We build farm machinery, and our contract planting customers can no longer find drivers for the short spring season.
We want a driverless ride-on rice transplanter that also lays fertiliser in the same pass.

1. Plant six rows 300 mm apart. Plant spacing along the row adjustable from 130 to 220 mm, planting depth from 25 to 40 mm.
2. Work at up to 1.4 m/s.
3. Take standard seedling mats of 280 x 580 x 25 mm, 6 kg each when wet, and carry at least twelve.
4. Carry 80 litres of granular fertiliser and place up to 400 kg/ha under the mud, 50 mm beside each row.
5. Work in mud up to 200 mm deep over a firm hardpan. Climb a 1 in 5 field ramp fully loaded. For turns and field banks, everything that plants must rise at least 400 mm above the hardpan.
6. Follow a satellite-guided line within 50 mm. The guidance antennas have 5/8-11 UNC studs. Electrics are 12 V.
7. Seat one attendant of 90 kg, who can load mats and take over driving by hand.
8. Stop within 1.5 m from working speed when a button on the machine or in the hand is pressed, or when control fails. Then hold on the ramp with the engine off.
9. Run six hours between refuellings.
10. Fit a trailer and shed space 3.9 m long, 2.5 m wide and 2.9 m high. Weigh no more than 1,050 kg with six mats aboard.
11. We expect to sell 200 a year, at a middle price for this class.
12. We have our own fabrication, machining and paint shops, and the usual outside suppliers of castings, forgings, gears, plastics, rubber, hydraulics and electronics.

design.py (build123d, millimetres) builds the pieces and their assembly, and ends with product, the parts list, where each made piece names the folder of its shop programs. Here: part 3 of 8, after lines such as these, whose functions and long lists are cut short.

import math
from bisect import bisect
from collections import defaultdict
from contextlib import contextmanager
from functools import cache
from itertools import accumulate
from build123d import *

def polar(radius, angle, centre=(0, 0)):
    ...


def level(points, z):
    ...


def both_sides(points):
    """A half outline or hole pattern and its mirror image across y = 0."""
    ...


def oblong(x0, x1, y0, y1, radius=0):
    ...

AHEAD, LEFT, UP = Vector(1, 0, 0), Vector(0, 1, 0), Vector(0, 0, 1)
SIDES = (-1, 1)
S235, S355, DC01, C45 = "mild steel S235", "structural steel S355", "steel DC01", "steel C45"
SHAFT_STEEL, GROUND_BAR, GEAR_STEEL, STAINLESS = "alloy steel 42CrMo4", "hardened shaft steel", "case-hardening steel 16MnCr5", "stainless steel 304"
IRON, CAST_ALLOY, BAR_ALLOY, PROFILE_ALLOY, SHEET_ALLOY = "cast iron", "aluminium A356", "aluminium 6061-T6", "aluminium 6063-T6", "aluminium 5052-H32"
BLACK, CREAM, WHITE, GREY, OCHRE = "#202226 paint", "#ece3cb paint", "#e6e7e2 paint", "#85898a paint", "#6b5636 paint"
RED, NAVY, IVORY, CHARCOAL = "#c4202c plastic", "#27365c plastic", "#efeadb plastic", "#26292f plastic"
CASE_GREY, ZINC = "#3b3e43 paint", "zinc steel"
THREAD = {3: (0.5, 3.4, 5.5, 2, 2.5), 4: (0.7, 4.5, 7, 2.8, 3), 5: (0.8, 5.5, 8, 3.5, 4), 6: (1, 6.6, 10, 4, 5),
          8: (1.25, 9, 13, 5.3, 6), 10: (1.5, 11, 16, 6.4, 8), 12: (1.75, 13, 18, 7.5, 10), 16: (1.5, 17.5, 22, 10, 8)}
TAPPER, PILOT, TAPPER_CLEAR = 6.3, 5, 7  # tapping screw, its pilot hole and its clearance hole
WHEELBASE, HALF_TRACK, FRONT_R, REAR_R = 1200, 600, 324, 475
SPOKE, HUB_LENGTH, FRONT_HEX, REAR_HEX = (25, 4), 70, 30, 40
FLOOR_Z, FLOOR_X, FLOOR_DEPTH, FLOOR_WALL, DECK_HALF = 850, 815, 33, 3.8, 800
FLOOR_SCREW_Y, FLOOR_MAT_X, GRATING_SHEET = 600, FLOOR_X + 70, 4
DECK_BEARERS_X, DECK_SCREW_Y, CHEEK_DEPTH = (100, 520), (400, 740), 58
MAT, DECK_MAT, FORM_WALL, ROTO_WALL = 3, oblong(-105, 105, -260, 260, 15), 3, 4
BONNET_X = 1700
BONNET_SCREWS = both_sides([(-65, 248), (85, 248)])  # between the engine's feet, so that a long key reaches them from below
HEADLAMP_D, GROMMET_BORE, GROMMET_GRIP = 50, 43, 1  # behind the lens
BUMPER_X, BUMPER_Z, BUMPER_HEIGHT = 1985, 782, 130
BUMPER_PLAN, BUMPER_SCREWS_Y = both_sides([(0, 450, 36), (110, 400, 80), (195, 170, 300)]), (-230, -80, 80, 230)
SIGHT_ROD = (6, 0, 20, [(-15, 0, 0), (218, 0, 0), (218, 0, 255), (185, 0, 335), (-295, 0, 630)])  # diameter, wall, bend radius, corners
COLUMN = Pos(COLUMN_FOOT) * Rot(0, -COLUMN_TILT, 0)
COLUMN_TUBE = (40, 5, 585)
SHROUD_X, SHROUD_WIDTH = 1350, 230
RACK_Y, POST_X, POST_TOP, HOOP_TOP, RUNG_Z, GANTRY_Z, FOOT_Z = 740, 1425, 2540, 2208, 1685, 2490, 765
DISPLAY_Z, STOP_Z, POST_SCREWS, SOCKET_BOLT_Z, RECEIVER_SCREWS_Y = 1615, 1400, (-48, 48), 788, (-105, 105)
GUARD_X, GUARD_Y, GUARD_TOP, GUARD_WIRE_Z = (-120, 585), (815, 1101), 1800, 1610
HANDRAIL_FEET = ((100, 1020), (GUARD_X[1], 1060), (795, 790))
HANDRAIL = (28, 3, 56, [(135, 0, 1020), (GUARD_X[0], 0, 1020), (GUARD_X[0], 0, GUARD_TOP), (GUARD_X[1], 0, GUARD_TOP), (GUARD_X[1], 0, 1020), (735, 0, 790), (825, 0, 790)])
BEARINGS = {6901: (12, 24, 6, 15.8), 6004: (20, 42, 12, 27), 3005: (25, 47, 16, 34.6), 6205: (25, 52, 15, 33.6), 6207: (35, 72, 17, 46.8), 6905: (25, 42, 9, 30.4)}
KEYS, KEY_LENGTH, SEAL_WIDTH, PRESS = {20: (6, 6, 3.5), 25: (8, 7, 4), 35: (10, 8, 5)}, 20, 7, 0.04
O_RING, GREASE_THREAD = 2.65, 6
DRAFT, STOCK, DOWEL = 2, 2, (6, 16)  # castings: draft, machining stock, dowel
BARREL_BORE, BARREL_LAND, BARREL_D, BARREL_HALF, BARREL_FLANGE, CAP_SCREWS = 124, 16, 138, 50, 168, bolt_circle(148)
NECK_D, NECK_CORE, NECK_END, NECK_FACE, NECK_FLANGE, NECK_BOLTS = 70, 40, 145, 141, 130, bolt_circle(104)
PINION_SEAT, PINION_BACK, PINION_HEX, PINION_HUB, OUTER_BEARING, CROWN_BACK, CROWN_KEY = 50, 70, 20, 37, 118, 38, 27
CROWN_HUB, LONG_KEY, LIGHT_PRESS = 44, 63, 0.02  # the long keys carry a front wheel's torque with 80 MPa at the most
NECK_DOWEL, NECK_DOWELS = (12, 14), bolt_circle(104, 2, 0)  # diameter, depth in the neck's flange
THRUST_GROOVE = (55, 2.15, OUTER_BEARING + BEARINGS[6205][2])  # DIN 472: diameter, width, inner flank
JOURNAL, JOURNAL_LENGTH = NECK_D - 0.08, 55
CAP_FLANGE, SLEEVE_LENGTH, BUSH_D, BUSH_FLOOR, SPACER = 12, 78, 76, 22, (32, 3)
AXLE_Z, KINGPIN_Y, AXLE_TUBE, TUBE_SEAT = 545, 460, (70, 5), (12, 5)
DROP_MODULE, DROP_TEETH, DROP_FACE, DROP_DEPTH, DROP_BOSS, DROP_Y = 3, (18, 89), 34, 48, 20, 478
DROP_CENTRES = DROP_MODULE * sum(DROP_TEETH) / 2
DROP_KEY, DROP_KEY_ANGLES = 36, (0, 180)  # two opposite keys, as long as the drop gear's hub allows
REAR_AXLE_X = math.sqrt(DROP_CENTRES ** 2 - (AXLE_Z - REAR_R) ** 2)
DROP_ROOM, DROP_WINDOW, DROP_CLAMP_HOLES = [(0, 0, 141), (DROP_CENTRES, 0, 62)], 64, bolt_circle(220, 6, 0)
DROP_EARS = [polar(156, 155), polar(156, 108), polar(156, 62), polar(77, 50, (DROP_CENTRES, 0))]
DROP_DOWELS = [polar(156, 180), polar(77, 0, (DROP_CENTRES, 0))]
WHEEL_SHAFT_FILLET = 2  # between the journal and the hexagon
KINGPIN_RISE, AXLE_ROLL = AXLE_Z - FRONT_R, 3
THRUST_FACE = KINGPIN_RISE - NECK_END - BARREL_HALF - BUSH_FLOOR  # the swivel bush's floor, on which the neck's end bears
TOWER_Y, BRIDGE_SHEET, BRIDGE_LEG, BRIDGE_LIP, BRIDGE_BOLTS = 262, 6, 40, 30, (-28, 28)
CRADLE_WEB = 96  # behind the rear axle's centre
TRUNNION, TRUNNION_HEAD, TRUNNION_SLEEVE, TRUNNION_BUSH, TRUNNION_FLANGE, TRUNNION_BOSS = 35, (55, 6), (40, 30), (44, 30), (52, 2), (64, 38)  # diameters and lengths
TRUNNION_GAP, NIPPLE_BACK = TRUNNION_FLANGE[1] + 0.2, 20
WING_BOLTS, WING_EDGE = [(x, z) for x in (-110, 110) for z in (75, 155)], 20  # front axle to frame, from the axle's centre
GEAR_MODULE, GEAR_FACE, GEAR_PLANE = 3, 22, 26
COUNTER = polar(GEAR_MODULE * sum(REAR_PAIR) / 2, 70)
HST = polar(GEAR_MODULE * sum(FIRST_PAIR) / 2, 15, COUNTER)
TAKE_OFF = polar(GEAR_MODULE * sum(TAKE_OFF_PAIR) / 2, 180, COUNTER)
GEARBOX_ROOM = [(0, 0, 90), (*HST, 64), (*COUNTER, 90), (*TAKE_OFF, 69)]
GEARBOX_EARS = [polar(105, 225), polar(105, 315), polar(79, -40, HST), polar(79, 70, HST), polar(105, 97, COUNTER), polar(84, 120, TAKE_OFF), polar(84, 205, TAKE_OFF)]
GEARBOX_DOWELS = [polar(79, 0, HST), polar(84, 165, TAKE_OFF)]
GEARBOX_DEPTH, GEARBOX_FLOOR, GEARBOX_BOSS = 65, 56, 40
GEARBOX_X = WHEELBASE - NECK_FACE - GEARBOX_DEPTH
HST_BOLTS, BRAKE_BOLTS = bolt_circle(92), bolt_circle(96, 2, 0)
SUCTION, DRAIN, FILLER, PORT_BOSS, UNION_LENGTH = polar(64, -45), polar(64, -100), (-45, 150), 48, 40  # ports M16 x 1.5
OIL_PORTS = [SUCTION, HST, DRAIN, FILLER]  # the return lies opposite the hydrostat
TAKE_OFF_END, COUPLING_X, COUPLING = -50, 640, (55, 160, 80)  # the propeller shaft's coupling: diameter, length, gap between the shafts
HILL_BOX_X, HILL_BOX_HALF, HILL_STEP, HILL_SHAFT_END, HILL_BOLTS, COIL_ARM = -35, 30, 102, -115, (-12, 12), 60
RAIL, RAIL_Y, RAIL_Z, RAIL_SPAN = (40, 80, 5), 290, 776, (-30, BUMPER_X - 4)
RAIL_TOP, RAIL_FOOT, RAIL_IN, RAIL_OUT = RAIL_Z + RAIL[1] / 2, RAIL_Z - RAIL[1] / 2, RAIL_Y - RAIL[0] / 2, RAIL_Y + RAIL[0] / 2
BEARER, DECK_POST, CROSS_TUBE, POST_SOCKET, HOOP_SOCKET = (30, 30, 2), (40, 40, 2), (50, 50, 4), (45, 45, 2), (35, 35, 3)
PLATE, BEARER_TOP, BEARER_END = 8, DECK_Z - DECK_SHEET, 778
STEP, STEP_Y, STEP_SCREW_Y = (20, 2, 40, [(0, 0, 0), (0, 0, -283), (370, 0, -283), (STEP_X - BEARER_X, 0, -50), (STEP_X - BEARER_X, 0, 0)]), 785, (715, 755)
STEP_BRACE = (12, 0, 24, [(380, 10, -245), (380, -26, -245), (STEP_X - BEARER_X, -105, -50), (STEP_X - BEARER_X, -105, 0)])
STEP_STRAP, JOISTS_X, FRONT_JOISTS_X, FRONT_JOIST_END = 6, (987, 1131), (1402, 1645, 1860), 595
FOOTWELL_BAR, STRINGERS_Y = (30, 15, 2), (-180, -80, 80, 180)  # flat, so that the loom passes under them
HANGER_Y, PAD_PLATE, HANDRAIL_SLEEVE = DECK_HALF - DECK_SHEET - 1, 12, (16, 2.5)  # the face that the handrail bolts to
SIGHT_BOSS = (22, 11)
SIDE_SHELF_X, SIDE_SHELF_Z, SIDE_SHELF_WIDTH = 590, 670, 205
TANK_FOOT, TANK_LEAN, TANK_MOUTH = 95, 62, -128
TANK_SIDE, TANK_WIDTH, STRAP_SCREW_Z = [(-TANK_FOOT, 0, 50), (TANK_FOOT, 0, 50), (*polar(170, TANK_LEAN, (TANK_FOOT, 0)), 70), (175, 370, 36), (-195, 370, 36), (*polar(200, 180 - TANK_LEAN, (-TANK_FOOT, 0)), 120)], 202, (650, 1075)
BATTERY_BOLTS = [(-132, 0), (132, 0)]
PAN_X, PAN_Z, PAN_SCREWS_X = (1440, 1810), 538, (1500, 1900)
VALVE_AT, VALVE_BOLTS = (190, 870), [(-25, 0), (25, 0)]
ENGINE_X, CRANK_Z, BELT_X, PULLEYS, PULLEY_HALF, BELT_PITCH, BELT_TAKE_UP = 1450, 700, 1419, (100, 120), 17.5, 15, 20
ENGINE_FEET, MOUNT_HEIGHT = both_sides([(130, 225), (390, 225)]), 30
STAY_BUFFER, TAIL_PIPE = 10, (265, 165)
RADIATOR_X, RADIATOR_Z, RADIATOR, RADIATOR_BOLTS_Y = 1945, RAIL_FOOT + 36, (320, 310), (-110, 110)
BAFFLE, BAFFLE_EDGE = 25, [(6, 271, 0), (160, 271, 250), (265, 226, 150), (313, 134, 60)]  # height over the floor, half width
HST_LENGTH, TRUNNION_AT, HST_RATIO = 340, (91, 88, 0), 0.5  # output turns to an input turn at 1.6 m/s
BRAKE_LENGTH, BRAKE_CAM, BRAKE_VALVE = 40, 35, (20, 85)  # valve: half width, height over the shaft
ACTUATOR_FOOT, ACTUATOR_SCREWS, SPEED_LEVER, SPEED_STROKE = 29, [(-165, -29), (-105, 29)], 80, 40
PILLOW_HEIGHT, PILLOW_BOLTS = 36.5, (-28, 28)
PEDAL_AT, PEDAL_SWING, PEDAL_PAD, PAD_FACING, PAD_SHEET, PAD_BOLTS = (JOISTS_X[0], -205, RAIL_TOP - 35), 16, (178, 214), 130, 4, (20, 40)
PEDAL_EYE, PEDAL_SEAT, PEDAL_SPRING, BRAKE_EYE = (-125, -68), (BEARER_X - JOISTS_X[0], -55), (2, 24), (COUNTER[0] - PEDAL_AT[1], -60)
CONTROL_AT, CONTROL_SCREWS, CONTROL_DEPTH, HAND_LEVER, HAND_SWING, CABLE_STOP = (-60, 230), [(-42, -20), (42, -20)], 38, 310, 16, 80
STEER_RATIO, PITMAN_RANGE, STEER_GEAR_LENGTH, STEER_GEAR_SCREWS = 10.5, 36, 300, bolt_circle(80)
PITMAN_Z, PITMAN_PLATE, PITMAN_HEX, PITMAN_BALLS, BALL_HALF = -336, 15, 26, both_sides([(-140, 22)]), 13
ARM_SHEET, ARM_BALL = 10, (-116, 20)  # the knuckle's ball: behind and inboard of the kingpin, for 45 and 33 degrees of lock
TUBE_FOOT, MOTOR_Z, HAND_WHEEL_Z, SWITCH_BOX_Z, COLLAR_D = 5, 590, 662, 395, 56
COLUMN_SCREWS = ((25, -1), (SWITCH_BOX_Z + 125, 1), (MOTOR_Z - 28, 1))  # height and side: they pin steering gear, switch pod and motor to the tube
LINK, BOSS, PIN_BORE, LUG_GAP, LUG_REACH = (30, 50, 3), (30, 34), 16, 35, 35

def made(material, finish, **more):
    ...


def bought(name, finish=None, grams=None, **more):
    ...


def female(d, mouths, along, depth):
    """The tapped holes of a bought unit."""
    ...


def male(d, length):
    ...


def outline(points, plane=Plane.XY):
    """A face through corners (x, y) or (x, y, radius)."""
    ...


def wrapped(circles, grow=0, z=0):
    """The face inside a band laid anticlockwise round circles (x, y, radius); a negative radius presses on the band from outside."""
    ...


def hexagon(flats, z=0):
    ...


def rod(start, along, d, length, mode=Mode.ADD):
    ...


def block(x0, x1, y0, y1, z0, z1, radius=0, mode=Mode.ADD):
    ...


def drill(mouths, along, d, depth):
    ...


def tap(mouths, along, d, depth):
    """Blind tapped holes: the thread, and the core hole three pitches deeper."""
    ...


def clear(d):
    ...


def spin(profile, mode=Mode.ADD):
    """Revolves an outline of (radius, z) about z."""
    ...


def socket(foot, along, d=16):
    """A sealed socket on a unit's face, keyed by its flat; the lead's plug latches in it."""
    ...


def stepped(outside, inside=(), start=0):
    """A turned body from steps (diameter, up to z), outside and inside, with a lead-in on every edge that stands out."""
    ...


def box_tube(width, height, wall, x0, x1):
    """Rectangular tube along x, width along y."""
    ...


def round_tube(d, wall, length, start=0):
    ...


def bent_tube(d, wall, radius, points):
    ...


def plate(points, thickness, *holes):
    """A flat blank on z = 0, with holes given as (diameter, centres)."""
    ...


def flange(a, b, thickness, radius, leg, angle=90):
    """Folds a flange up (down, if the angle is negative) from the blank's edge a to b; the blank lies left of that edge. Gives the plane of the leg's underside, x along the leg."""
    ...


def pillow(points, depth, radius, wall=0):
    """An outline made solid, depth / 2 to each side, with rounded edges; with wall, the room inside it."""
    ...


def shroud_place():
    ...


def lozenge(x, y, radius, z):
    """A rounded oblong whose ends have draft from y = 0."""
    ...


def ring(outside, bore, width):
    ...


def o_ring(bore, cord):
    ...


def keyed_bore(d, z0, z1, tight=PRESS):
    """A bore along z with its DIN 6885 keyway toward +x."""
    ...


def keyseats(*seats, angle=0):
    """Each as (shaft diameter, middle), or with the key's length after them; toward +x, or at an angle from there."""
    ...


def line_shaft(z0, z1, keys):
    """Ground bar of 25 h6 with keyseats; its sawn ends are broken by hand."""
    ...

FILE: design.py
@bought("rigid clamp coupling, bore 25 with keyway, 160 long, 400 N m", "blackened steel", 2200, material="steel")
def make_propeller_coupling():
    """Slid back, it leaves room to draw the gearbox's rear half while the axle stays in place."""
    d, length, _ = COUPLING
    with BuildPart() as muff:
        stepped([(d, length / 2)], start=-length / 2)
        keyed_bore(25, -length, length, 0)
    return muff.part


@made(GROUND_BAR, "steel")
def make_countershaft():
    end = GEARBOX_BOSS + BEARINGS[6205][2]
    return line_shaft(-GEARBOX_DEPTH - 34, end, (-GEARBOX_DEPTH - 20, -GEAR_PLANE, 0, GEAR_PLANE))


@made(GROUND_BAR, "blackened steel")
def make_take_off_shaft():
    return line_shaft(TAKE_OFF_END - GEARBOX_X, GEARBOX_BOSS + BEARINGS[6205][2], (TAKE_OFF_END - GEARBOX_X + 14, 0))


@made(GROUND_BAR, "steel")
def make_rear_half_shaft():
    return line_shaft(10, DROP_Y + DROP_BOSS + BEARINGS[6205][2], (CROWN_KEY, DROP_Y))


def wheel_shaft(d, flats, start, key_length, end, key_angles=(0,)):
    shoulder = end - HUB_LENGTH - 2
    with BuildPart() as shaft:
        stepped([(d, shoulder), (flats / math.cos(math.pi / 6) + 2, end)], start=start)
        fillet(shaft.edges().filter_by_position(Axis.Z, shoulder - 0.1, shoulder + 0.1).sort_by(SortBy.RADIUS)[0], WHEEL_SHAFT_FILLET)
        extrude(hexagon(flats, start), end - start, mode=Mode.INTERSECT)
        for angle in key_angles:
            keyseats((d, 0, key_length), angle=angle)
        tap([(0, 0, end)], -UP, 12, 28)
    return shaft.part


@made(SHAFT_STEEL, "blackened steel")
def make_front_wheel_shaft():
    return wheel_shaft(25, FRONT_HEX, -CROWN_BACK - BEARINGS[6205][2], LONG_KEY, HALF_TRACK + HUB_LENGTH / 2 - KINGPIN_Y)


@made(SHAFT_STEEL, "blackened steel")
def make_rear_wheel_shaft():
    return wheel_shaft(35, REAR_HEX, -DROP_BOSS - BEARINGS[6207][2], DROP_KEY, HALF_TRACK + HUB_LENGTH / 2 - DROP_Y, DROP_KEY_ANGLES)


# ---------------------------------------------------------------- Cases and axles

def on_neck(points, x):
    return [(x, y, z) for y, z in points]


def bevel_core(prints=0):
    """The sand core of a bevel case: the barrel, with stock in its two mouths, and the neck."""
    bore, land, end = BARREL_BORE / 2, BARREL_HALF - BARREL_LAND, BARREL_HALF + STOCK + 3 + prints
    with BuildPart() as core:
        spin([(0, -end - 2), (bore - STOCK, -end), (bore - STOCK, -land - 1), (bore + 1.5, -land), (bore + 1.5, land), (bore - STOCK, land + 1), (bore - STOCK, end), (0, end + 2)])
        revolve(outline([(0, 0), (NECK_END + 8 + prints, 0), (NECK_END + 7 + prints, NECK_CORE / 2), (0, NECK_CORE / 2)]), Axis.X)
    return core.part


def bevel_body(flanged, stock=0):
    """The outside of a bevel case, parted at y = 0; with stock, as it is cast."""
    rim_r, ridge = BARREL_FLANGE / 2, 1.9 * stock  # the stock is highest at the parting, for draft
    half = [(BARREL_D / 2, BARREL_HALF - 17, 3), (rim_r, BARREL_HALF - 16), (rim_r, BARREL_HALF + 2 * stock), (0, BARREL_HALF + 2 * stock)]
    neck, journal, tip = NECK_D / 2 + STOCK, JOURNAL / 2, NECK_END + 2 * stock
    if flanged:
        end = [(tip, NECK_FLANGE / 2)] if stock else [(tip, journal), (NECK_FACE, journal), (NECK_FACE, NECK_FLANGE / 2)]
        end += [(NECK_FACE - 14, NECK_FLANGE / 2), (NECK_FACE - 16, neck, 4)]
    else:
        end = [(tip, neck)] if stock else [(tip, journal), (tip - JOURNAL_LENGTH, journal), (tip - JOURNAL_LENGTH, neck)]
    with BuildPart() as case:
        spin(both_sides(half[::-1]))
        if stock:
            extrude(lozenge(BARREL_HALF + ridge - 2, 100, 0, 0).rotate(Axis.Y, 90), 100, both=True, mode=Mode.INTERSECT)
        revolve(outline([(0, 0), (tip, 0), *end, (0, neck)]), Axis.X)
        if stock:
            extrude(lozenge(NECK_END + ridge - 2, 100, 0, 0), 100, both=True, mode=Mode.INTERSECT)
    return case.part


def bevel_case(flanged):
    with BuildPart() as case:
        add(bevel_body(flanged))
        drill([(0, 0, -BARREL_HALF)], UP, BARREL_BORE, 2 * BARREL_HALF)
        drill([(0, 0, BARREL_LAND - BARREL_HALF)], UP, BARREL_BORE + 3, 2 * (BARREL_HALF - BARREL_LAND))  # as cored
        for d, x in ((NECK_CORE, 0), (BEARINGS[3005][1], PINION_BACK), (BEARINGS[6205][1], OUTER_BEARING)):
            drill([(x, 0, 0)], AHEAD, d, NECK_END)
        drill([(THRUST_GROOVE[2], 0, 0)], AHEAD, *THRUST_GROOVE[:2])
        for side in SIDES:
            drill(level(CAP_SCREWS, side * BARREL_HALF), UP * -side, 8, 22)
        if flanged:
            drill(on_neck(NECK_BOLTS, NECK_FACE), -AHEAD, 10, 16)
            drill(on_neck(NECK_DOWELS, NECK_FACE), -AHEAD, NECK_DOWEL[0], 16)
    return case.part


@made(IRON, CASE_GREY)
def make_bevel_case():
    return bevel_case(flanged=True)


@made(IRON, CASE_GREY)
def make_swivel_case():
    return bevel_case(flanged=False)


def case_cap(outside, inside):
    """A flange that closes a barrel, with a spigot and the seat of a 6205."""
    seat = CROWN_BACK - BARREL_HALF
    with BuildPart() as cap:
        stepped([(66, -5), (BARREL_BORE - 0.06, 0), (BARREL_FLANGE, CAP_FLANGE), *outside], [(BEARINGS[6205][1], seat + BEARINGS[6205][2]), (40, CAP_FLANGE), *inside], seat)
        drill(level(CAP_SCREWS, 0), UP, clear(8), CAP_FLANGE)
    return cap.part


@made(S355, CASE_GREY)
def make_bearing_cap():
    return case_cap([], [])


@made(S355, BLACK)
def make_axle_cap():
    return case_cap([(80, CAP_FLANGE + TUBE_SEAT[0])], [(AXLE_TUBE[0] + 0.2, CAP_FLANGE + TUBE_SEAT[0])])


def axle_tube(reach):
    with BuildPart() as tube:
        round_tube(*AXLE_TUBE, reach - BARREL_HALF - CAP_FLANGE - TUBE_SEAT[1])
    return tube.part


@made(S355, BLACK)
def make_front_axle_tube():
    return axle_tube(KINGPIN_Y - NECK_FACE)


@made(S355, BLACK)
def make_rear_axle_tube():
    return axle_tube(DROP_Y - DROP_DEPTH)


@made(S235, BLACK)
def make_axle_flange():
    with BuildPart() as disc:
        round_tube(NECK_FLANGE, (NECK_FLANGE - NECK_D - 0.2) / 2, CAP_FLANGE)
        drill(level(NECK_BOLTS, 0), UP, clear(10), CAP_FLANGE)
    return disc.part


@made(S355, BLACK)
def make_axle_wing():
    """The front axle's flange. Its wide-set bolts take the wheels' pull and braking into the frame by friction alone."""
    (_, low), (half, high) = WING_BOLTS[0], WING_BOLTS[-1]
    lobes = [(0, 0, NECK_FLANGE / 2 + 4), (half, low, WING_EDGE), (half, high, WING_EDGE), (-half, high, WING_EDGE), (-half, low, WING_EDGE)]
    with BuildPart() as wing:
        extrude(wrapped(lobes), CAP_FLANGE)
        extrude(outline(wing_window()), CAP_FLANGE, mode=Mode.SUBTRACT)
        for d, points in ((NECK_D + 0.2, [(0, 0)]), (clear(10), NECK_BOLTS), (NECK_DOWEL[0], NECK_DOWELS), (clear(12), WING_BOLTS)):
            drill(level(points, 0), UP, d, CAP_FLANGE)
    return wing.part


def wing_window():
    (_, low), (half, high) = WING_BOLTS[0], WING_BOLTS[-1]
    return oblong(2 * WING_EDGE - half, half - 2 * WING_EDGE, low + WING_EDGE, high - WING_EDGE / 2, WING_EDGE)


@made(S355, CASE_GREY)
def make_swivel_sleeve():
    with BuildPart() as sleeve:
        stepped([(BARREL_BORE - 0.06, 0), (BARREL_FLANGE, CAP_FLANGE), (96, SLEEVE_LENGTH)], [(44, BUSH_FLOOR), (BUSH_D, SLEEVE_LENGTH)], -5)
        drill(level(CAP_SCREWS, 0), UP, clear(8), CAP_FLANGE)
    return sleeve.part


@made("phosphor bronze", "bronze")
def make_swivel_bush():
    with BuildPart() as bush:
        stepped([(BUSH_D + 0.09, SLEEVE_LENGTH - BUSH_FLOOR)], [(54, THRUST_FACE), (NECK_D + 0.1, SLEEVE_LENGTH - BUSH_FLOOR)])  # pressing closes the bore by 0.08
    return bush.part


def tapered(circles, z0, z1, grow=0, mode=Mode.ADD, radius=0):
    """A cast body round circles, which narrows by the draft from z0 toward z1, where its edge has this radius."""
    less = abs(z1 - z0) * math.tan(math.radians(DRAFT))
    if len(circles) == 1:
        x, y, r = circles[0]
        body = Solid.make_cone(r + grow, r + grow - less, abs(z1 - z0), Plane((x, y, z0), z_dir=UP * (z1 - z0)))
    else:
        body = Solid.make_loft([wrapped(circles, grow, z0).outer_wire(), wrapped(circles, grow - less, z1).outer_wire()], ruled=True)
    add(body.fillet(radius, body.edges().group_by(Axis.Z)[-(z1 > z0)]) if radius else body, mode=mode)


def pan_core(room, floor, casting):
    """The sand core that fills a pan, with its print below the parting."""
    with BuildPart() as core:
        tapered(room, -STOCK, floor + 1, 1)
        for x, y, _ in room:
            tapered([(x, y, 25)], floor, min(floor + 14, casting.bounding_box().max.Z - 1))
        tapered(room, -STOCK, -STOCK - 20, 1)
        add(casting, mode=Mode.SUBTRACT)
    return core.solids().sort_by(Axis.Z)[0]


def pan(room, wall, floor, depth, ears, bosses, stock, ear=(10, 14), faced=True):
    """Half of a cast gear case, open at z = 0: wall, floor, screw ears (radius, height) and bosses (x, y, radius, top); with stock on the joint (and the back, if that is faced), as cast."""
    lean = math.tan(math.radians(DRAFT))
    tapered(room, -stock, depth + stock * faced, wall + stock * lean)
    edge = wrapped(room).outer_wire()
    for x, y in ears:
        root = edge.closest_points(Vertex(x, y, 0))[0]
        tapered([(x, y, ear[0]), (root.X, root.Y, ear[0] + 2)], -stock, ear[1], stock * lean)
    tapered(room, -stock, floor, stock * lean, Mode.SUBTRACT, 3 if floor > 10 else 2)
    for x, y, radius, top in bosses:
        tapered([(x, y, radius)], floor, top)


def gearbox_casting(hand, stock=0):
    """hand: 1 for the front half, -1 for the rear one, whose own x points to the right."""
    turn = lambda points: [(hand * x, *rest) for x, *rest in points][::hand]
    with BuildPart() as half:
        pan(turn(GEARBOX_ROOM), 7, GEARBOX_FLOOR, GEARBOX_DEPTH, turn(GEARBOX_EARS + GEARBOX_DOWELS),
            turn([(*p, 35, GEARBOX_BOSS) for p in [COUNTER, TAKE_OFF] + [(0, 0)] * (hand < 0)] + [(*p, 16, PORT_BOSS) for p in OIL_PORTS * (hand < 0)]), stock)
        for x, y in turn([COUNTER, TAKE_OFF] + [(0, 0)] * (hand < 0)):
            tapered([(x, y, 23)], GEARBOX_BOSS, GEARBOX_FLOOR - 3, mode=Mode.SUBTRACT)
    return half.part


def about(centre, points, hand=1):
    return [(hand * (centre[0] + x), centre[1] + y) for x, y in points]


def gearbox_half(hand, bolts, d):
    seats = about((0, 0), [COUNTER, TAKE_OFF] + [(0, 0)] * (hand < 0), hand)
    add(gearbox_casting(hand))
    drill(level(seats, GEARBOX_BOSS), UP, *BEARINGS[6205][1:3])
    drill(level(seats, GEARBOX_BOSS), UP, 40, BEARINGS[6205][2] + (2 if hand > 0 else 20))
    drill(level(about((0, 0), GEARBOX_EARS, hand), 0), UP, 8 if hand > 0 else clear(8), 14)
    drill(level(about((0, 0), GEARBOX_DOWELS, hand), 0), UP, DOWEL[0], 14)
    drill(level(bolts, GEARBOX_FLOOR), UP, d, 20)


@made(CAST_ALLOY, CASE_GREY)
def make_gearbox_front():
    with BuildPart() as half:
        gearbox_half(1, NECK_BOLTS + about(HST, HST_BOLTS), clear(10))
        drill([(0, 0, GEARBOX_FLOOR)], UP, NECK_D, 20)
        drill([(*HST, GEARBOX_FLOOR)], UP, 60, 20)
    return half.part


@made(CAST_ALLOY, CASE_GREY)
def make_gearbox_rear():
    with BuildPart() as half:
        gearbox_half(-1, about(COUNTER, BRAKE_BOLTS, -1), 8)
        drill(level(about((0, 0), OIL_PORTS, -1), PORT_BOSS), UP, 16, GEARBOX_DEPTH)
    return half.part


PORT_THREAD = [{"male": True, "d": 16, "pitch": THREAD[16][0], "from": (0, 0, 0), "to": (0, 0, -16)}]


def port_fitting(length=0, bore=0):
    rod((0, 0, -16), UP, 16, 16 + length)
    extrude(hexagon(THREAD[16][2]), THREAD[16][3])
    if bore:
        drill([(0, 0, -16)], UP, bore, 16 + length)


@bought("hose union M16 x 1.5 with captive seal and strainer", ZINC, 60, threads=PORT_THREAD)
def make_hose_union():
    with BuildPart() as union:
        port_fitting(UNION_LENGTH, 11)
    return union.part


@bought("magnetic drain plug M16 x 1.5 with captive seal", ZINC, 50, threads=PORT_THREAD)
def make_oil_plug():
    with BuildPart() as plug:
        port_fitting()
    return plug.part


@bought("filler plug M16 x 1.5 with breather valve and captive seal", ZINC, 60, threads=PORT_THREAD)
def make_oil_filler():
    with BuildPart() as plug:
        port_fitting(22, 3)
    return plug.part


def drop_casting(stock=0):
    pinion = (DROP_CENTRES, 0)
    with BuildPart() as half:
        pan(DROP_ROOM, 7, DROP_DEPTH - 8, DROP_DEPTH, both_sides(DROP_EARS) + DROP_DOWELS,
            [(0, 0, 46, DROP_BOSS), (*pinion, 34, DROP_BOSS), *[(*p, 13.5, DROP_BOSS + 4) for p in about(pinion, NECK_BOLTS)]], stock)
        for circle in ((0, 0, 33), (*pinion, 23)):
            tapered([circle], DROP_BOSS, DROP_BOSS + 13, mode=Mode.SUBTRACT)
    return half.part


@made(IRON, CASE_GREY)
def make_drop_case_half():
    """Two of these face each other: the ears of one edge are tapped, those of the other are clear."""
    with BuildPart() as half:
        add(drop_casting())
        for x, size, seal in ((0, 6207, 52), (DROP_CENTRES, 6205, 40)):
            drill([(x, 0, DROP_BOSS)], UP, *BEARINGS[size][1:3])
            drill([(x, 0, DROP_BOSS)], UP, seal, DROP_DEPTH)
        drill(level(DROP_EARS, 0), UP, clear(8), 14)
        drill([(x, -y, 0) for x, y in DROP_EARS], UP, 8, 14)
        drill(level(DROP_DOWELS, 0), UP, DOWEL[0], 14)
        drill(level(about((DROP_CENTRES, 0), NECK_BOLTS), DROP_BOSS), UP, 10, DROP_DEPTH)
    return half.part

def channel(half, depth, leg, holes, *web_holes, lip=0):
    """A channel of bridge sheet, `half` to each outer face, with holes (diameter, back from the legs' ends, heights) in its legs; a lip stiffens the web against the wheels' thrust."""
    radius = 8
    flat = half - radius - BRIDGE_SHEET
    d, back, heights = holes
    with BuildPart() as bent:
        plate(oblong(-flat, flat, *depth), BRIDGE_SHEET, *web_holes)
        for side in SIDES:
            flange(*[(side * flat, y) for y in depth[::side]], BRIDGE_SHEET, radius, leg)
        if lip:
            flange((12 - flat, depth[0]), (flat - 12, depth[0]), BRIDGE_SHEET, radius, lip, -90)
        drill([(-half, y, radius + BRIDGE_SHEET + leg - back) for y in heights], AHEAD, d, 2 * half)
    return bent.part


@made(S355, BLACK)
def make_front_bridge():
    return channel(TOWER_Y, (-88, 76), BRIDGE_LEG, (clear(8), 16, BRIDGE_BOLTS), (BARREL_BORE + 0.4, [(0, 0)]), (clear(8), CAP_SCREWS), lip=BRIDGE_LIP)


@made(S355, BLACK)
def make_rear_bridge():
    return channel(TOWER_Y, (-60, 66), BRIDGE_LEG, (clear(8), 16, BRIDGE_BOLTS), (TRUNNION_BOSS[0] + 0.2, [(0, 0)]), lip=BRIDGE_LIP)


@made(S355, BLACK)
def make_axle_cradle():
    reach = CAP_SCREWS[0][0]
    return channel(BARREL_HALF + CAP_FLANGE + BRIDGE_SHEET, (-66, 66), CRADLE_WEB - reach - 3, (clear(8), 11, (-reach, reach)), (TRUNNION + 0.2, [(0, 0)]))


@made(S355, BLACK)
def make_trunnion():
    """Its head is welded to the inside of the cradle."""
    with BuildPart() as pin:
        stepped([(TRUNNION_HEAD[0], -BRIDGE_SHEET), (TRUNNION + LIGHT_PRESS, TRUNNION_SLEEVE[1])], start=-BRIDGE_SHEET - TRUNNION_HEAD[1])
    return pin.part


@bought("hardened and ground inner ring IR 35 x 40 x 30", "steel", 68, material="steel")
def make_trunnion_sleeve():
    return ring(TRUNNION_SLEEVE[0], TRUNNION, TRUNNION_SLEEVE[1])


@made(S355, BLACK)
def make_trunnion_boss():
    """It is welded to the bridge from behind. A plug closes its back, so that grease comes out past the seal at its front."""
    length = TRUNNION_BOSS[1]
    with BuildPart() as boss:
        stepped([TRUNNION_BOSS])
        drill([(0, 0, 0)], UP, TRUNNION_BUSH[0], length)
        drill([(0, 0, length)], -UP, 52, SEAL_WIDTH)
        drill([(0, 0, NIPPLE_BACK)], AHEAD, GREASE_THREAD, TRUNNION_BOSS[0])
    return boss.part


@bought("flanged bronze bush 40 x 44 x 30 with grease hole and grooves", "bronze", 80, material="bronze")
def make_trunnion_bush():
    """The laden machine presses on it with 6 MPa."""
    end = TRUNNION_BUSH[1] - TRUNNION_FLANGE[1]
    with BuildPart() as bush:
        stepped([(TRUNNION_FLANGE[0], 0), (TRUNNION_BUSH[0] + PRESS, end)], [(TRUNNION_SLEEVE[0] + 0.08, end)], -TRUNNION_FLANGE[1])
        drill([(0, 0, NIPPLE_BACK)], AHEAD, 4, TRUNNION_BUSH[0])
    return bush.part


@bought("O-ring ISO 3601 51.5 x 2.65", "black rubber", 1, material="rubber NBR")
def make_trunnion_seal():
    """It lies round the bush's flange, pinched between boss and cradle."""
    return o_ring(TRUNNION_FLANGE[0], O_RING)


# ---------------------------------------------------------------- Frame

def bar(section, x0, x1, upright_holes=(), level_holes=()):
    """A length of rectangular tube with holes through both walls: (diameter, [(x, y)]) along z and (diameter, [(x, z)]) along y."""
    width, height, _ = section
    with BuildPart() as tube:
        box_tube(*section, x0, x1)
        for d, points in upright_holes:
            drill(level(points, -height), UP, d, 2 * height)
        for d, points in level_holes:
            drill([(x, -width, z) for x, z in points], LEFT, d, 2 * width)
    return tube.part


def row(*xs):
    return [(x, 0) for x in xs]


def pairs(*xs):
    return [(s * x, 0) for x in xs for s in SIDES]


@made(S355, BLACK)
def make_frame_rail():
    return bar(RAIL, *RAIL_SPAN, level_holes=[(5, row(*PAN_SCREWS_X)), (clear(12), row(BELT_X))])


@made(S355, BLACK)
def make_floor_bearer():
    return bar(BEARER, -BEARER_END, BEARER_END, [(clear(8), pairs(*STEP_SCREW_Y)), (PILOT, row(PEDAL_AT[1]))])


@made(S355, BLACK)
def make_floor_joist():
    return bar(BEARER, -BEARER_END, BEARER_END)


@made(S355, BLACK)
def make_front_joist():
    return bar(BEARER, RAIL_IN, FRONT_JOIST_END)


@made(S355, BLACK)
def make_footwell_joist():
    return bar(FOOTWELL_BAR, -RAIL_IN, RAIL_IN)


@made(S355, BLACK)
def make_footwell_stringer():
    return bar(FOOTWELL_BAR, JOISTS_X[-1] + BEARER[0] / 2, FRONT_JOISTS_X[0] - FOOTWELL_BAR[0] / 2)


@made(S355, BLACK)
def make_step_outrigger():
    return bar(BEARER, RAIL_IN, BEARER_END, [(PILOT, row(FLOOR_SCREW_Y)), (clear(8), row(*STEP_SCREW_Y))])


@made(S355, BLACK)
def make_post_outrigger():
    return bar(BEARER, RAIL_IN, RACK_Y - POST_SOCKET[0] / 2, [(PILOT, row(FLOOR_SCREW_Y))])


@made(S355, BLACK)
def make_hoop_outrigger():
    return bar(BEARER, RAIL_IN, RACK_Y - HOOP_SOCKET[0] / 2, [(PILOT, row(FLOOR_SCREW_Y))])


@made(S235, GREY)
def make_post_socket():
    return bar(POST_SOCKET, 0, FLOOR_Z + 15 - FOOT_Z, [(clear(8), row(SOCKET_BOLT_Z - FOOT_Z))])


@made(S235, WHITE)
def make_hoop_socket():
    return bar(HOOP_SOCKET, 0, FLOOR_Z + 15 - FOOT_Z, [(clear(8), row(SOCKET_BOLT_Z - FOOT_Z))])


@made(S235, BLACK)
def make_deck_post():
    return bar(DECK_POST, 0, BEARER_TOP - BEARER[1] - RAIL_TOP, level_holes=[(PILOT, row(STRAP_SCREW_Z[1] - RAIL_TOP))])


@made(S355, BLACK)
def make_deck_bearer():
    end = HANGER_Y - PLATE
    return bar(BEARER, -end, end, [(PILOT, pairs(*DECK_SCREW_Y))])


@made(S355, BLACK)
def make_handrail_stub():
    return bar(BEARER, RAIL_OUT, HANGER_Y - PAD_PLATE)


@made(S235, CREAM)
def make_handrail_pad():
    with BuildPart() as pad:
        plate(oblong(-19, 19, -19, 19, 5), PAD_PLATE, (10, [(0, 0)]))
    return pad.part


@made(S355, CREAM)
def make_handrail_hanger():
    with BuildPart() as hanger:
        plate(oblong(-35, 35, -22, BEARER_TOP - HANDRAIL_FEET[0][1], 6), PLATE, (clear(10), [(0, 0)]))
    return hanger.part


@made(S355, CREAM)
def make_handrail_stay():
    """Its bolt lies off the line through the other two, and holds the full hopper upright."""
    x, top = DECK_BEARERS_X[1] - HANDRAIL_FEET[1][0] - 20, BEARER_TOP - HANDRAIL_FEET[1][1]
    with BuildPart() as stay:
        plate([(x, top, 5), (x, 30, 10), (-15, -20, 10), (20, -20, 10), (20, top, 5)], PLATE, (clear(10), [(0, 0)]))
    return stay.part


@made(S355, WHITE)
def make_handrail_sleeve():
    with BuildPart() as sleeve:
        round_tube(*HANDRAIL_SLEEVE, GUARD_Y[0] + HANDRAIL[0] / 2 - HANGER_Y)
    return sleeve.part


@made(S235, BLACK)
def make_sight_boss():
    with BuildPart() as boss:
        rod((0, 0, 0), UP, *SIGHT_BOSS)
        drill([(0, 0, 0)], UP, SIGHT_ROD[0] + 0.1, SIGHT_BOSS[1])
        drill([(-SIGHT_BOSS[0], 0, SIGHT_BOSS[1] / 2)], AHEAD, 6, 2 * SIGHT_BOSS[0])
    return boss.part


@made(S355, BLACK)
def make_link_cross_tube():
    return bar(CROSS_TUBE, -TOWER_Y, TOWER_Y, [(clear(10), row(*[TAKE_OFF[0] + y for y in PILLOW_BOLTS]))], [(clear(8), row(*[TAKE_OFF[0] + y for y in HILL_BOLTS]))])


@made(S235, BLACK)
def make_radiator_bearer():
    return bar(BEARER, -RAIL_IN, RAIL_IN, [(clear(8), row(*RADIATOR_BOLTS_Y))])


def bridge_bolts():
    reach = 8 + BRIDGE_SHEET + BRIDGE_LEG - 16
    return [(REAR_AXLE_X + x, z) for x in (reach - CRADLE_WEB - BRIDGE_SHEET - TRUNNION_GAP, KINGPIN_RISE - BARREL_HALF + BRIDGE_SHEET - reach) for z in BRIDGE_BOLTS]


@made(S355, BLACK)
def make_tower_plate():
    """The crown of its notch stops the rear axle's roll."""
    tilt = math.radians(AXLE_ROLL)
    crown, top = AXLE_TUBE[0] / 2 / math.cos(tilt) + (TOWER_Y + PLATE) * math.tan(tilt), BEARER_TOP - BEARER[1] - AXLE_Z
    notch = [(REAR_AXLE_X - 42, -50, 6), (REAR_AXLE_X - 42, crown, 25), (REAR_AXLE_X + 42, crown, 25), (REAR_AXLE_X + 42, -50, 6)]
    with BuildPart() as tower:
        plate([(12, -50, 10), *notch, (REAR_AXLE_X + 163, -50, 10), (320, 230, 60), (240, 370, 60), (125, top, 5), (70, top, 5), (12, 420, 60)], PLATE,
              (clear(8), bridge_bolts() + about((VALVE_AT[0], VALVE_AT[1] - AXLE_Z), VALVE_BOLTS)))
    return tower.part


@made(S355, BLACK)
def make_axle_hanger():
    half, foot, top = WING_BOLTS[-1][0] + WING_EDGE, WING_BOLTS[0][1] - WING_EDGE, RAIL_FOOT - AXLE_Z
    with BuildPart() as hanger:
        plate([(-half, foot, WING_EDGE), (half, foot, WING_EDGE), (half, top), (-half, top)], PLATE, (clear(12), WING_BOLTS))
        extrude(outline(wing_window()), PLATE, mode=Mode.SUBTRACT)
    return hanger.part


@made(S235, BLACK)
def make_steering_plate():
    with BuildPart() as seat:
        plate(oblong(-58, 58, -RAIL_IN, RAIL_IN), PLATE, (56.4, [(0, 0)]), (clear(8), STEER_GEAR_SCREWS))
    return seat.part


@made(S235, BLACK)
def make_engine_lug():
    """The engine slides sideways in the slots to tension or free the belts."""
    with BuildPart() as lug:
        plate([(-33, -30, 20), (70, -45), (70, 45), (-33, 30, 20)], PLATE)
        with BuildSketch():
            SlotCenterToCenter(2 * BELT_TAKE_UP, clear(10))
        extrude(amount=PLATE, mode=Mode.SUBTRACT)
    return lug.part


@made(S235, BLACK)
def make_bumper_plate():
    with BuildPart() as face:
        plate(oblong(-RAIL_OUT - 6, RAIL_OUT + 6, RAIL_FOOT - BUMPER_Z - 6, RAIL_TOP - BUMPER_Z, 5), 4, (TAPPER_CLEAR, row(0, *BUMPER_SCREWS_Y)))
    return face.part


@made(S235, BLACK)
def make_actuator_plate():
    with BuildPart() as seat:
        plate(oblong(-190, -80, -42, 42, 6), PLATE, (6, ACTUATOR_SCREWS))
    return seat.part


@made(S235, BLACK)
def make_cable_stop():
    """The speed cable's sheath is nutted to it."""
    with BuildPart() as lug:
        plate([(-ACTUATOR_FOOT, -15), (15, -15, 10), (15, 15, 10), (-ACTUATOR_FOOT, 15)], 4, (clear(10), [(0, 0)]))
    return lug.part


@made(S235, BLACK)
def make_side_shelf():
    """Carries the tank on the right and the battery on the left; its own y points outboard."""
    half = SIDE_SHELF_WIDTH / 2
    with BuildPart() as shelf:
        plate(oblong(-150, 150, 7 - half, half - 7), 3, (clear(8), BATTERY_BOLTS))
        flange((-150, 7 - half), (150, 7 - half), 3, 4, 110)
        flange((150, half - 7), (-150, half - 7), 3, 4, 26, -90)
        drill([(x, half, STRAP_SCREW_Z[0] - SIDE_SHELF_Z + 3) for x, _ in pairs(SIDE_SHELF_X - DECK_BEARERS_X[1])], -LEFT, clear(6), 3)
    return shelf.part


@made(S355, BLACK)
def make_clevis_lug():
    with BuildPart() as lug:
        plate([(-LUG_REACH, -20), (20, -20, 19), (20, 20, 19), (-LUG_REACH, 20)], PLATE, (PIN_BORE, [(0, 0)]))
    return lug.part


@made(S355, CREAM)
def make_step_hoop():
    with BuildPart() as hoop:
        bent_tube(*STEP)
        drill([Vector(STEP_BRACE[3][0]) + LEFT], -LEFT, STEP_BRACE[0], 2 * STEP[0])
    return hoop.part


def brace_path(side):
    return *STEP_BRACE[:3], [(x, side * y, z) for x, y, z in STEP_BRACE[3]]


def step_brace(side):
    with BuildPart() as brace:
        bent_tube(*brace_path(side))
    return brace.part


@made(S235, CREAM)
def make_right_step_brace():
    return step_brace(-1)


@made(S235, CREAM)
def make_left_step_brace():
    return step_brace(1)


@made(S355, CREAM)
def make_step_strap():
    with BuildPart() as strap:
        plate(oblong(STEP_BRACE[3][-1][1] - 12, 14, -15, 15, 4), STEP_STRAP, (clear(8), row(*[y - STEP_Y for y in STEP_SCREW_Y])))
    return strap.part


@made(S235, CREAM)
def make_step_tread():
    with BuildPart() as tread:
        plate(oblong(-140, 140, -35, 35, 6), 4, (22, row(*range(-110, 111, 44))))
    return tread.part


@made(S235, "#33363b paint")
def make_belly_pan():
    with BuildPart() as pan_sheet:
        plate(oblong(PAN_X[0] - PAN_X[1], 0, -RAIL_OUT, RAIL_OUT), 3, (40, [(-120, 0)]), (24, about((BONNET_X - PAN_X[1], 0), BONNET_SCREWS)),
              (90, about((ENGINE_X - PAN_X[1], 0), [TAIL_PIPE])))  # to the sump plug and the bonnet's screws, and for the tail pipe
        flange((0, -RAIL_OUT), (0, RAIL_OUT), 3, 250, 25, 50)
    return pan_sheet.part


@made(S235, BLACK)
def make_pan_cheek():
    knee, top = 253 * math.tan(math.radians(25)), RAIL_TOP - PAN_Z - 10
    with BuildPart() as cheek:
        plate([(PAN_X[0] - PAN_X[1], 0), (knee, 0, 253), polar(knee + 25, 50, (knee, 0)), (205, 172, 10), (162, 172, 5), (162, top, 5), (PAN_X[0] - PAN_X[1], top, 10)], 3,
              (6, [(x - PAN_X[1], RAIL_Z - PAN_Z) for x in PAN_SCREWS_X]), (30, [(-92, 42)]), (14, [(59, 107), (103, 140)]))
    return cheek.part


def tank_form(wall=0):
    return pillow(TANK_SIDE, TANK_WIDTH, 30, wall)


@made("HDPE", "#33363d plastic")
def make_fuel_tank():
    with BuildPart() as tank:
        add(tank_form())
        add(tank_form(ROTO_WALL), mode=Mode.SUBTRACT)
        drill([(TANK_MOUTH, TANK_SIDE[3][1], 0)], -LEFT, 50, ROTO_WALL)
    return tank.part


@bought("barbed filler neck 44 with vented cap, pick-up and return", RED, 110)
def make_filler_cap():
    with BuildPart() as cap:
        stepped([(GROMMET_BORE + GROMMET_GRIP, 0), (64, 8), (54, 92), (72, 114)], start=-25)
    return cap.part


@made(S235, BLACK)
def make_tank_chock():
    with BuildPart() as chock:
        plate([(4, 0), (52, 0), (52, 80, 4), polar(90, TANK_LEAN), polar(10, TANK_LEAN)], PLATE)
    return chock.part


@made(S235, BLACK)
def make_tank_strap():
    top = SIDE_SHELF_Z + TANK_SIDE[3][1]
    with BuildPart() as strap:
        plate(oblong(4, SIDE_SHELF_WIDTH - 2, -15, 15), 2)
        flange((4, 15), (4, -15), 2, 2, STRAP_SCREW_Z[1] - top + 10)
        flange((SIDE_SHELF_WIDTH - 2, -15), (SIDE_SHELF_WIDTH - 2, 15), 2, 2, top - STRAP_SCREW_Z[0] + 10, -90)
        drill([(0, 0, z - top) for z in STRAP_SCREW_Z], AHEAD, TAPPER_CLEAR, 2 * SIDE_SHELF_WIDTH)
    return strap.part


# ---------------------------------------------------------------- Engine, hydrostat, brake and their actuators

ENGINE = "three-cylinder diesel engine 784 cc, 14.7 kW at 3600 rpm, with starter, 40 A alternator, fuel solenoid energised to run, throttle actuator, air cleaner and lagged silencer"
HYDROSTAT = "hydrostatic gearbox 15 cc, 210 bar, lever sprung to neutral, with 4 cc gear pump, speed sensor and lever sensor"
BRAKE = "wet multi-disc brake 180 N m, spring-applied, released by oil through its 12 V 1 A valve, with a cam lever and switch for the pedal"
ACTUATOR = "linear actuator 12 V 3 A, 200 N, 60 mm/s, stroke 80, with potentiometer and a magnetic clutch that frees the rod without power"
PILLOW = "tapped-base pillow block UCPA205"
SPEED_CONTROL = "side-mounted lever control for a push-pull cable, stroke 80"
FOOT_HEIGHT, STAY_AT = RAIL_FOOT + MOUNT_HEIGHT - CRANK_Z, (BELT_X - ENGINE_X, BELT_TAKE_UP - RAIL_IN, RAIL_Z - CRANK_Z)


@bought(ENGINE, "#4a4f55 paint", 93000, threads=female(10, [STAY_AT], LEFT, 50))
def make_engine():
    with BuildPart() as engine:
        rod((0, 0, 0), AHEAD, 250, 85)  # flywheel housing
        block(85, 430, -115, 115, -60, 255, 20)  # crankcase
        block(110, 400, -95, 95, -135, -60, 30)  # sump
        block(95, 420, -90, 90, 255, 335, 15)  # head
        block(110, 405, -65, 65, 335, 385, 30)  # rocker cover
        for x, y in ENGINE_FEET:
            block(x - 28, x + 28, *sorted((0, y + math.copysign(25, y))), FOOT_HEIGHT, FOOT_HEIGHT + 12, 10)
        rod((290, -155, 215), AHEAD, 110, 135)  # alternator
        rod((80, -150, -16), AHEAD, 80, 170)  # starter
        rod((230, -110, 130), -LEFT, 70, 85)  # oil filter
        rod((170, 150, 265), AHEAD, 100, 190)  # silencer
        block(180, 350, 80, 150, 270, 310, 10)  # manifold
        rod((*TAIL_PIPE, 250), -UP, 32, 250 + CRANK_Z - PAN_Z + 20)  # tail pipe, out through the belly pan
        rod((270, -120, 435), LEFT, 120, 240)  # air cleaner
        rod((370, 0, 385), UP, 40, 25)  # oil filler
        rod((405, -103, 255), UP, 12, 150)  # dipstick
        block(BELT_X - ENGINE_X - 15, 40, BELT_TAKE_UP - RAIL_IN, -80, STAY_AT[2] - 15, STAY_AT[2] + 15, 5)  # for the stay bolt
        drill([STAY_AT], LEFT, 10, 50)
        drill(level(ENGINE_FEET, FOOT_HEIGHT), UP, clear(10), 12)
        drill([(0, 0, 0)], AHEAD, 25.1, 80)
    return engine.part


@bought(ENGINE, "steel", 460)
def make_crankshaft():
    return line_shaft(BELT_X - ENGINE_X - PULLEY_HALF, 80, [BELT_X - ENGINE_X])


@bought("rubber mount 50 x 30, M10 both ends", "black rubber", 130, threads=female(10, [(0, 0, 0)], UP, 14) + female(10, [(0, 0, MOUNT_HEIGHT)], -UP, 14))
def make_engine_mount():
    with BuildPart() as mount:
        stepped([(50, 3), (44, MOUNT_HEIGHT - 3), (50, MOUNT_HEIGHT)])
        drill([(0, 0, 0), (0, 0, MOUNT_HEIGHT - 14)], UP, 10, 14)
    return mount.part


@bought("rubber washer 40 x 10.5 x 10, 80 Shore A", "black rubber", 15, material="rubber NBR")
def make_stay_buffer():
    return ring(40, 10.5, STAY_BUFFER)


@bought("radiator 320 x 310 with 12 V 80 W fan", BLACK, 6000, threads=female(8, [(0, y, 0) for y in RADIATOR_BOLTS_Y], UP, 14))
def make_radiator():
    half, height = RADIATOR[0] / 2, RADIATOR[1]
    with BuildPart() as radiator:
        block(-16, 16, -half, half, 20, height - 20)
        for z in (0, height - 35):
            block(-22, 22, -half, half, z, z + 35, 5)
        rod((0, 0, height / 2), -AHEAD, 230, 42)
        rod((-38, -70, height - 30), UP, 40, 50)  # filler cap
        drill([(0, y, 0) for y in RADIATOR_BOLTS_Y], UP, 8, 14)
    return radiator.part


@made("foam", "black rubber")
def make_radiator_baffle():
    """It closes the gap to the bonnet, so that the fan draws fresh air only. Own x points up."""
    with BuildPart() as baffle:
        plate(both_sides([(RADIATOR_Z + RADIATOR[1] - FLOOR_Z, RADIATOR[0] / 2), (BAFFLE_EDGE[0][0], RADIATOR[0] / 2), *BAFFLE_EDGE]), BAFFLE)
    return baffle.part


def pulley(d):
    with BuildPart() as wheel:
        groove = [(d / 2 + rise, BELT_PITCH / 2 + z) for rise, z in ((4, 6.8), (-5, 4.6), (-5, -4.6), (4, -6.8))]
        spin(both_sides([(0, PULLEY_HALF), (d / 2 + 4, PULLEY_HALF), *groove]))
        keyed_bore(25, -PULLEY_HALF, PULLEY_HALF)
    return wheel.part


@bought("V-pulley SPA 100, two grooves, bore 25 with keyway", "blackened steel", 1400, material="cast iron")
def make_engine_pulley():
    return pulley(PULLEYS[0])


@bought("V-pulley SPA 120, two grooves, bore 25 with keyway", "blackened steel", 2100, material="cast iron")
def make_hydrostat_pulley():
    return pulley(PULLEYS[1])


def band(circles, thickness, width):
    """An endless belt or chain round circles."""
    extrude(wrapped(circles, thickness), width / 2, both=True)
    extrude(wrapped(circles), width / 2, both=True, mode=Mode.SUBTRACT)


@bought("cogged V-belt XPA 632", "black rubber", 80, material="rubber CR")
def make_drive_belt():
    with BuildPart() as belt:  # it bears on the grooves' flanks; drawn square
        band([(0, 0, PULLEYS[0] / 2 - 5), (HST[0], AXLE_Z + HST[1] - CRANK_Z, PULLEYS[1] / 2 - 5)], 9, 9.2)
    return belt.part


@bought(HYDROSTAT, "aluminium", 16500, threads=female(10, on_neck(HST_BOLTS, 0), AHEAD, 20))
def make_hydrostat():
    with BuildPart() as case:
        extrude(outline(oblong(-60, 60, -58, 58, 18), Plane.YZ), 200)
        extrude(outline(oblong(-45, 45, -48, 48, 25), Plane.YZ), 290)  # gear pump
        rod((-6, 0, 0), AHEAD, 59.94, HST_LENGTH + 6)
        drill([(-6, 0, 0)], AHEAD, 25.1, HST_LENGTH + 6)
        drill([(TRUNNION_AT[0], 60, 0)], -LEFT, 16.1, 30)
        drill(on_neck(HST_BOLTS, 0), AHEAD, 10, 20)
    return case.part


@bought(HYDROSTAT, "steel", 685)
def make_hydrostat_output():
    return line_shaft(-14, GEARBOX_DEPTH + 100, [0])


@bought(HYDROSTAT, "steel", 1070)
def make_hydrostat_input():
    seat = BELT_X - GEARBOX_X - GEARBOX_DEPTH
    return line_shaft(100.2, seat + PULLEY_HALF, [seat])


@bought(HYDROSTAT, ZINC, 200)
def make_speed_lever():
    far = math.hypot(SPEED_LEVER, SPEED_STROKE) + 2
    with BuildPart() as lever:
        extrude(wrapped([(0, 0, 15), (0, far, 10)]), 6)
        extrude(wrapped([(0, SPEED_LEVER - 2, 4.05), (0, far + 12, 4.05)]), 6, mode=Mode.SUBTRACT)
        rod((0, 0, 0), UP, 16, TRUNNION_AT[1] - 30)
    return lever.part


@bought(BRAKE, "aluminium", 1800)
def make_brake_housing():
    with BuildPart() as housing:
        stepped([(116, BRAKE_LENGTH)])
        block(-BRAKE_VALVE[0], BRAKE_VALVE[0], 52, BRAKE_VALVE[1], 4, BRAKE_LENGTH - 4, 3)
        socket((0, BRAKE_VALVE[1], BRAKE_LENGTH / 2), LEFT)
        drill([(0, 0, 0)], UP, 44.2, BRAKE_LENGTH - 4)
        drill([(0, BRAKE_CAM, BRAKE_LENGTH)], -UP, 16.1, 25)
        drill(level(BRAKE_BOLTS, 0), UP, clear(8), BRAKE_LENGTH)
    return housing.part


@bought(BRAKE, "steel", 265)
def make_brake_hub():
    with BuildPart() as discs:
        stepped([(44, BRAKE_LENGTH - 4.2)], start=2)
        keyed_bore(25, 0, BRAKE_LENGTH)
    return discs.part


@bought(BRAKE, ZINC, 430)
def make_brake_lever():
    knee = (175, 4, 12)  # over the take-off shaft
    with BuildPart() as lever:
        for end in ((0, 0, 16), (*BRAKE_EYE, 10)):
            extrude(wrapped([end, knee], z=24), 6)
        rod((0, 0, -25), UP, 16, 55)
        drill([BRAKE_EYE], UP, 6, 30)
    return lever.part


@bought(ACTUATOR, "aluminium", 950)
def make_actuator():
    with BuildPart() as case:
        rod((-295, 0, 0), AHEAD, 36, 240)
        rod((-295, 0, -34), AHEAD, 36, 110)
        socket((-295, 0, -34), -AHEAD)
        block(-180, -90, -38, 38, 11, ACTUATOR_FOOT - PLATE, 6)
        drill([(-55, 0, 0)], -AHEAD, 20.1, 140)
        drill(level(ACTUATOR_SCREWS, 11), UP, clear(6), 10)
    return case.part


@bought(ACTUATOR, "stainless steel", 180)
def make_actuator_rod():
    with BuildPart() as ram:
        rod((-155, 0, 0), AHEAD, 20, 165)
        rod((0, 0, 0), UP, 8, 26)
    return ram.part


def under_pad(depth, across=0):
    return polar(across, PAD_FACING - 90, polar(-depth, PAD_FACING, PEDAL_PAD))


@made(S355, BLACK)
def make_pedal_arm():
    """It rests against a joist. The tongue on its tail guides the spring, and ends the stroke after the brake's discs are tight."""
    (x, seat), swing = PEDAL_SEAT, math.radians(PEDAL_SWING)
    tip = (LUG_REACH - 0.83 * TAPPER + (x - 3) * math.sin(swing)) / math.cos(swing)
    stem = [(236, 0, 25), (*under_pad(75, 13), 60), (*under_pad(9, 13), 3), (*under_pad(9, -13), 3), (*under_pad(62, -13), 35), (208, LUG_REACH, 10)]
    tongue = [(x + 6, seat), (x + 3, tip), (x - 3, tip), (x - 6, seat)]
    with BuildPart() as arm:
        plate([(x - 16, -80, 6), (-112, -80, 20), (0, -26, 40), *stem, (110, LUG_REACH, 40), (-10, 26, 30), (x + 26, seat, 8), *tongue, (x - 16, seat, 3)], PLATE,
              (BOSS[0], [(0, 0)]), (8, [PEDAL_EYE]), (clear(6), [under_pad(depth) for depth in PAD_BOLTS]))
    return arm.part


@made(S235, BLACK)
def make_pedal_pad():
    with BuildPart() as pad:
        plate([(-75, -32, 10), (0, -32), (0, 32), (-75, 32, 10)], PAD_SHEET, (14, both_sides([(-56, 14), (-26, 14)])))
        flange((0, -32), (0, 32), PAD_SHEET, PLATE / 2, 46, -90)
        drill([(0, 0, -depth) for depth in PAD_BOLTS], AHEAD, clear(6), 20)
    return pad.part


@made("spring steel", "blackened steel")
def make_pedal_spring():
    return coil(*PEDAL_SPRING, LUG_REACH - PEDAL_SEAT[1])


def control_place():
    return shroud_place() * Pos(*CONTROL_AT, SHROUD_WIDTH / 2)


@bought(SPEED_CONTROL, CHARCOAL, 380)
def make_speed_control():
    with BuildPart() as case:
        ears(CONTROL_SCREWS)
        block(-30, 30, -70, 30, 0, CONTROL_DEPTH, 14)
        rod((0, -70, CONTROL_DEPTH / 2), -LEFT, 14, 25)
        drill([(0, 0, 8)], UP, 16.1, CONTROL_DEPTH)
        drill([(0, 0, CONTROL_DEPTH / 2)], -LEFT, 8.5, 100)
    return case.part


@bought(SPEED_CONTROL, ZINC, 290, threads=[{**male(10, 15)[0], "from": (0, HAND_LEVER - 15, CONTROL_DEPTH + 10), "to": (0, HAND_LEVER, CONTROL_DEPTH + 10)}])
def make_hand_lever():
    with BuildPart() as lever:
        stepped([(16, CONTROL_DEPTH + 0.2), (30, CONTROL_DEPTH + 18)], start=8.2)
        rod((0, 0, CONTROL_DEPTH + 10), LEFT, 10, HAND_LEVER)
    return lever.part


@bought("ball knob DIN 319, 40 mm, M10", RED, 42, threads=female(10, [(0, 0, -15)], UP, 15))
def make_lever_knob():
    with BuildPart() as knob:
        Sphere(20)
        block(-20, 20, -20, 20, -20, -15, mode=Mode.SUBTRACT)
        drill([(0, 0, 0)], -UP, 10, 15)
    return knob.part


@bought(PILLOW, "#3e6248 paint", 550, threads=female(10, [(y, PILLOW_HEIGHT, 0) for y in PILLOW_BOLTS], -LEFT, 15))
def make_pillow_block():
    with BuildPart() as housing:
        extrude(outline([(-38, PILLOW_HEIGHT), (-34, -34, 32), (34, -34, 32), (38, PILLOW_HEIGHT)]), 17, both=True)
        drill([(0, 0, -17)], UP, 34, 34)
        drill([(y, PILLOW_HEIGHT, 0) for y in PILLOW_BOLTS], -LEFT, 10, 15)
    return housing.part


@bought(PILLOW, "steel", 110)
def make_pillow_insert():
    return ring(33.8, 25 - PRESS, 34)


# ---------------------------------------------------------------- Steering

STEER_GEAR = "hydraulic steering booster with 10.5:1 planetary gearbox and absolute angle sensor"
STEER_MOTOR = "hollow-shaft steering motor 12 V, 10 N m, 18 peak, 100 rpm, with encoder and CAN driver"
ROD_END = "rod end M12, male"


@bought(STEER_GEAR, CASE_GREY, 9000, threads=female(8, level(STEER_GEAR_SCREWS, 0), -UP, 20))
def make_steering_gear():
    with BuildPart() as case:
        stepped([(70, -275), (100, -160), (84, -25), (100, 0), (COLLAR_D, 45)], [(30.1, TUBE_FOOT), (COLUMN_TUBE[0], 45)], -STEER_GEAR_LENGTH)
        drill([(0, 0, COLUMN_SCREWS[0][0])], -AHEAD, clear(5), 30)
        drill(level(STEER_GEAR_SCREWS, 0), -UP, 8, 20)
    return case.part


@bought(STEER_GEAR, "steel", 130)
def make_steering_input():
    with BuildPart() as sleeve:
        stepped([(30, 0)], start=-40)
        keyed_bore(20, -35, 0)
    return sleeve.part


@bought(STEER_GEAR, "steel", 1400, threads=female(10, [(0, 0, PITMAN_Z + 1)], UP, 22))
def make_steering_output():
    with BuildPart() as shaft:
        stepped([(40, -STEER_GEAR_LENGTH - 2), (30, -41)], start=PITMAN_Z + PITMAN_PLATE)
        extrude(hexagon(PITMAN_HEX, PITMAN_Z + 1), PITMAN_PLATE)
        drill([(0, 0, PITMAN_Z + 1)], UP, 10, 22)
    return shaft.part


@made(S355, ZINC)
def make_pitman_arm():
    with BuildPart() as arm:
        plate(both_sides([(-160, 43, 16), (-120, 40, 30), (30, 28, 24)]), PITMAN_PLATE, (12, PITMAN_BALLS))
        extrude(hexagon(PITMAN_HEX + 0.2), PITMAN_PLATE, mode=Mode.SUBTRACT)
    return arm.part


@bought("washer ISO 7094 M10, 40 x 3", ZINC, 27, material="steel")
def make_large_washer():
    return ring(40, 10.5, 3)


def pitman_ball(side):
    return COLUMN * Pos(*PITMAN_BALLS[side > 0], PITMAN_Z - BALL_HALF)


def steering_arm(hand):
    """hand: 1 where the piece's own y points up."""
    radius, reach = 17, CAP_SCREWS[0][0]
    edge = pitman_ball(1).position.Z - BALL_HALF - FRONT_R - radius - ARM_SHEET
    x0, x1 = ARM_BALL[0] - 24, ARM_BALL[0] + 24
    with BuildPart() as arm:
        plate([(x, hand * y, *r) for x, y, *r in [(x0, edge), (x0, 10, 20), (-60, 10, 30), (-25, 30, 30), (70, 30, 8), (70, edge - 2, 8), (x1, edge - 2), (x1, edge)]], ARM_SHEET, (clear(8), [(-reach, hand * reach), (reach, hand * reach)]))
        flange(*[(x, hand * edge) for x in (x1, x0)[::hand]], ARM_SHEET, radius, 50)
        drill([(ARM_BALL[0], hand * edge, BARREL_HALF + CAP_FLANGE + ARM_SHEET - ARM_BALL[1])], LEFT * hand, 12, 40)
    return arm.part


@made(S355, BLACK)
def make_right_steering_arm():
    return steering_arm(1)


@made(S355, BLACK)
def make_left_steering_arm():
    return steering_arm(-1)


@bought(ROD_END, ZINC, 70, threads=[{"male": True, "d": 12, "pitch": 1.75, "from": (20, 0, 0), "to": (54, 0, 0)}])
def make_rod_end():
    with BuildPart() as eye:
        rod((0, 0, -5), UP, 32, 10)
        rod((14, 0, 0), AHEAD, 12, 40)
        Sphere(11.05, mode=Mode.SUBTRACT)
    return eye.part
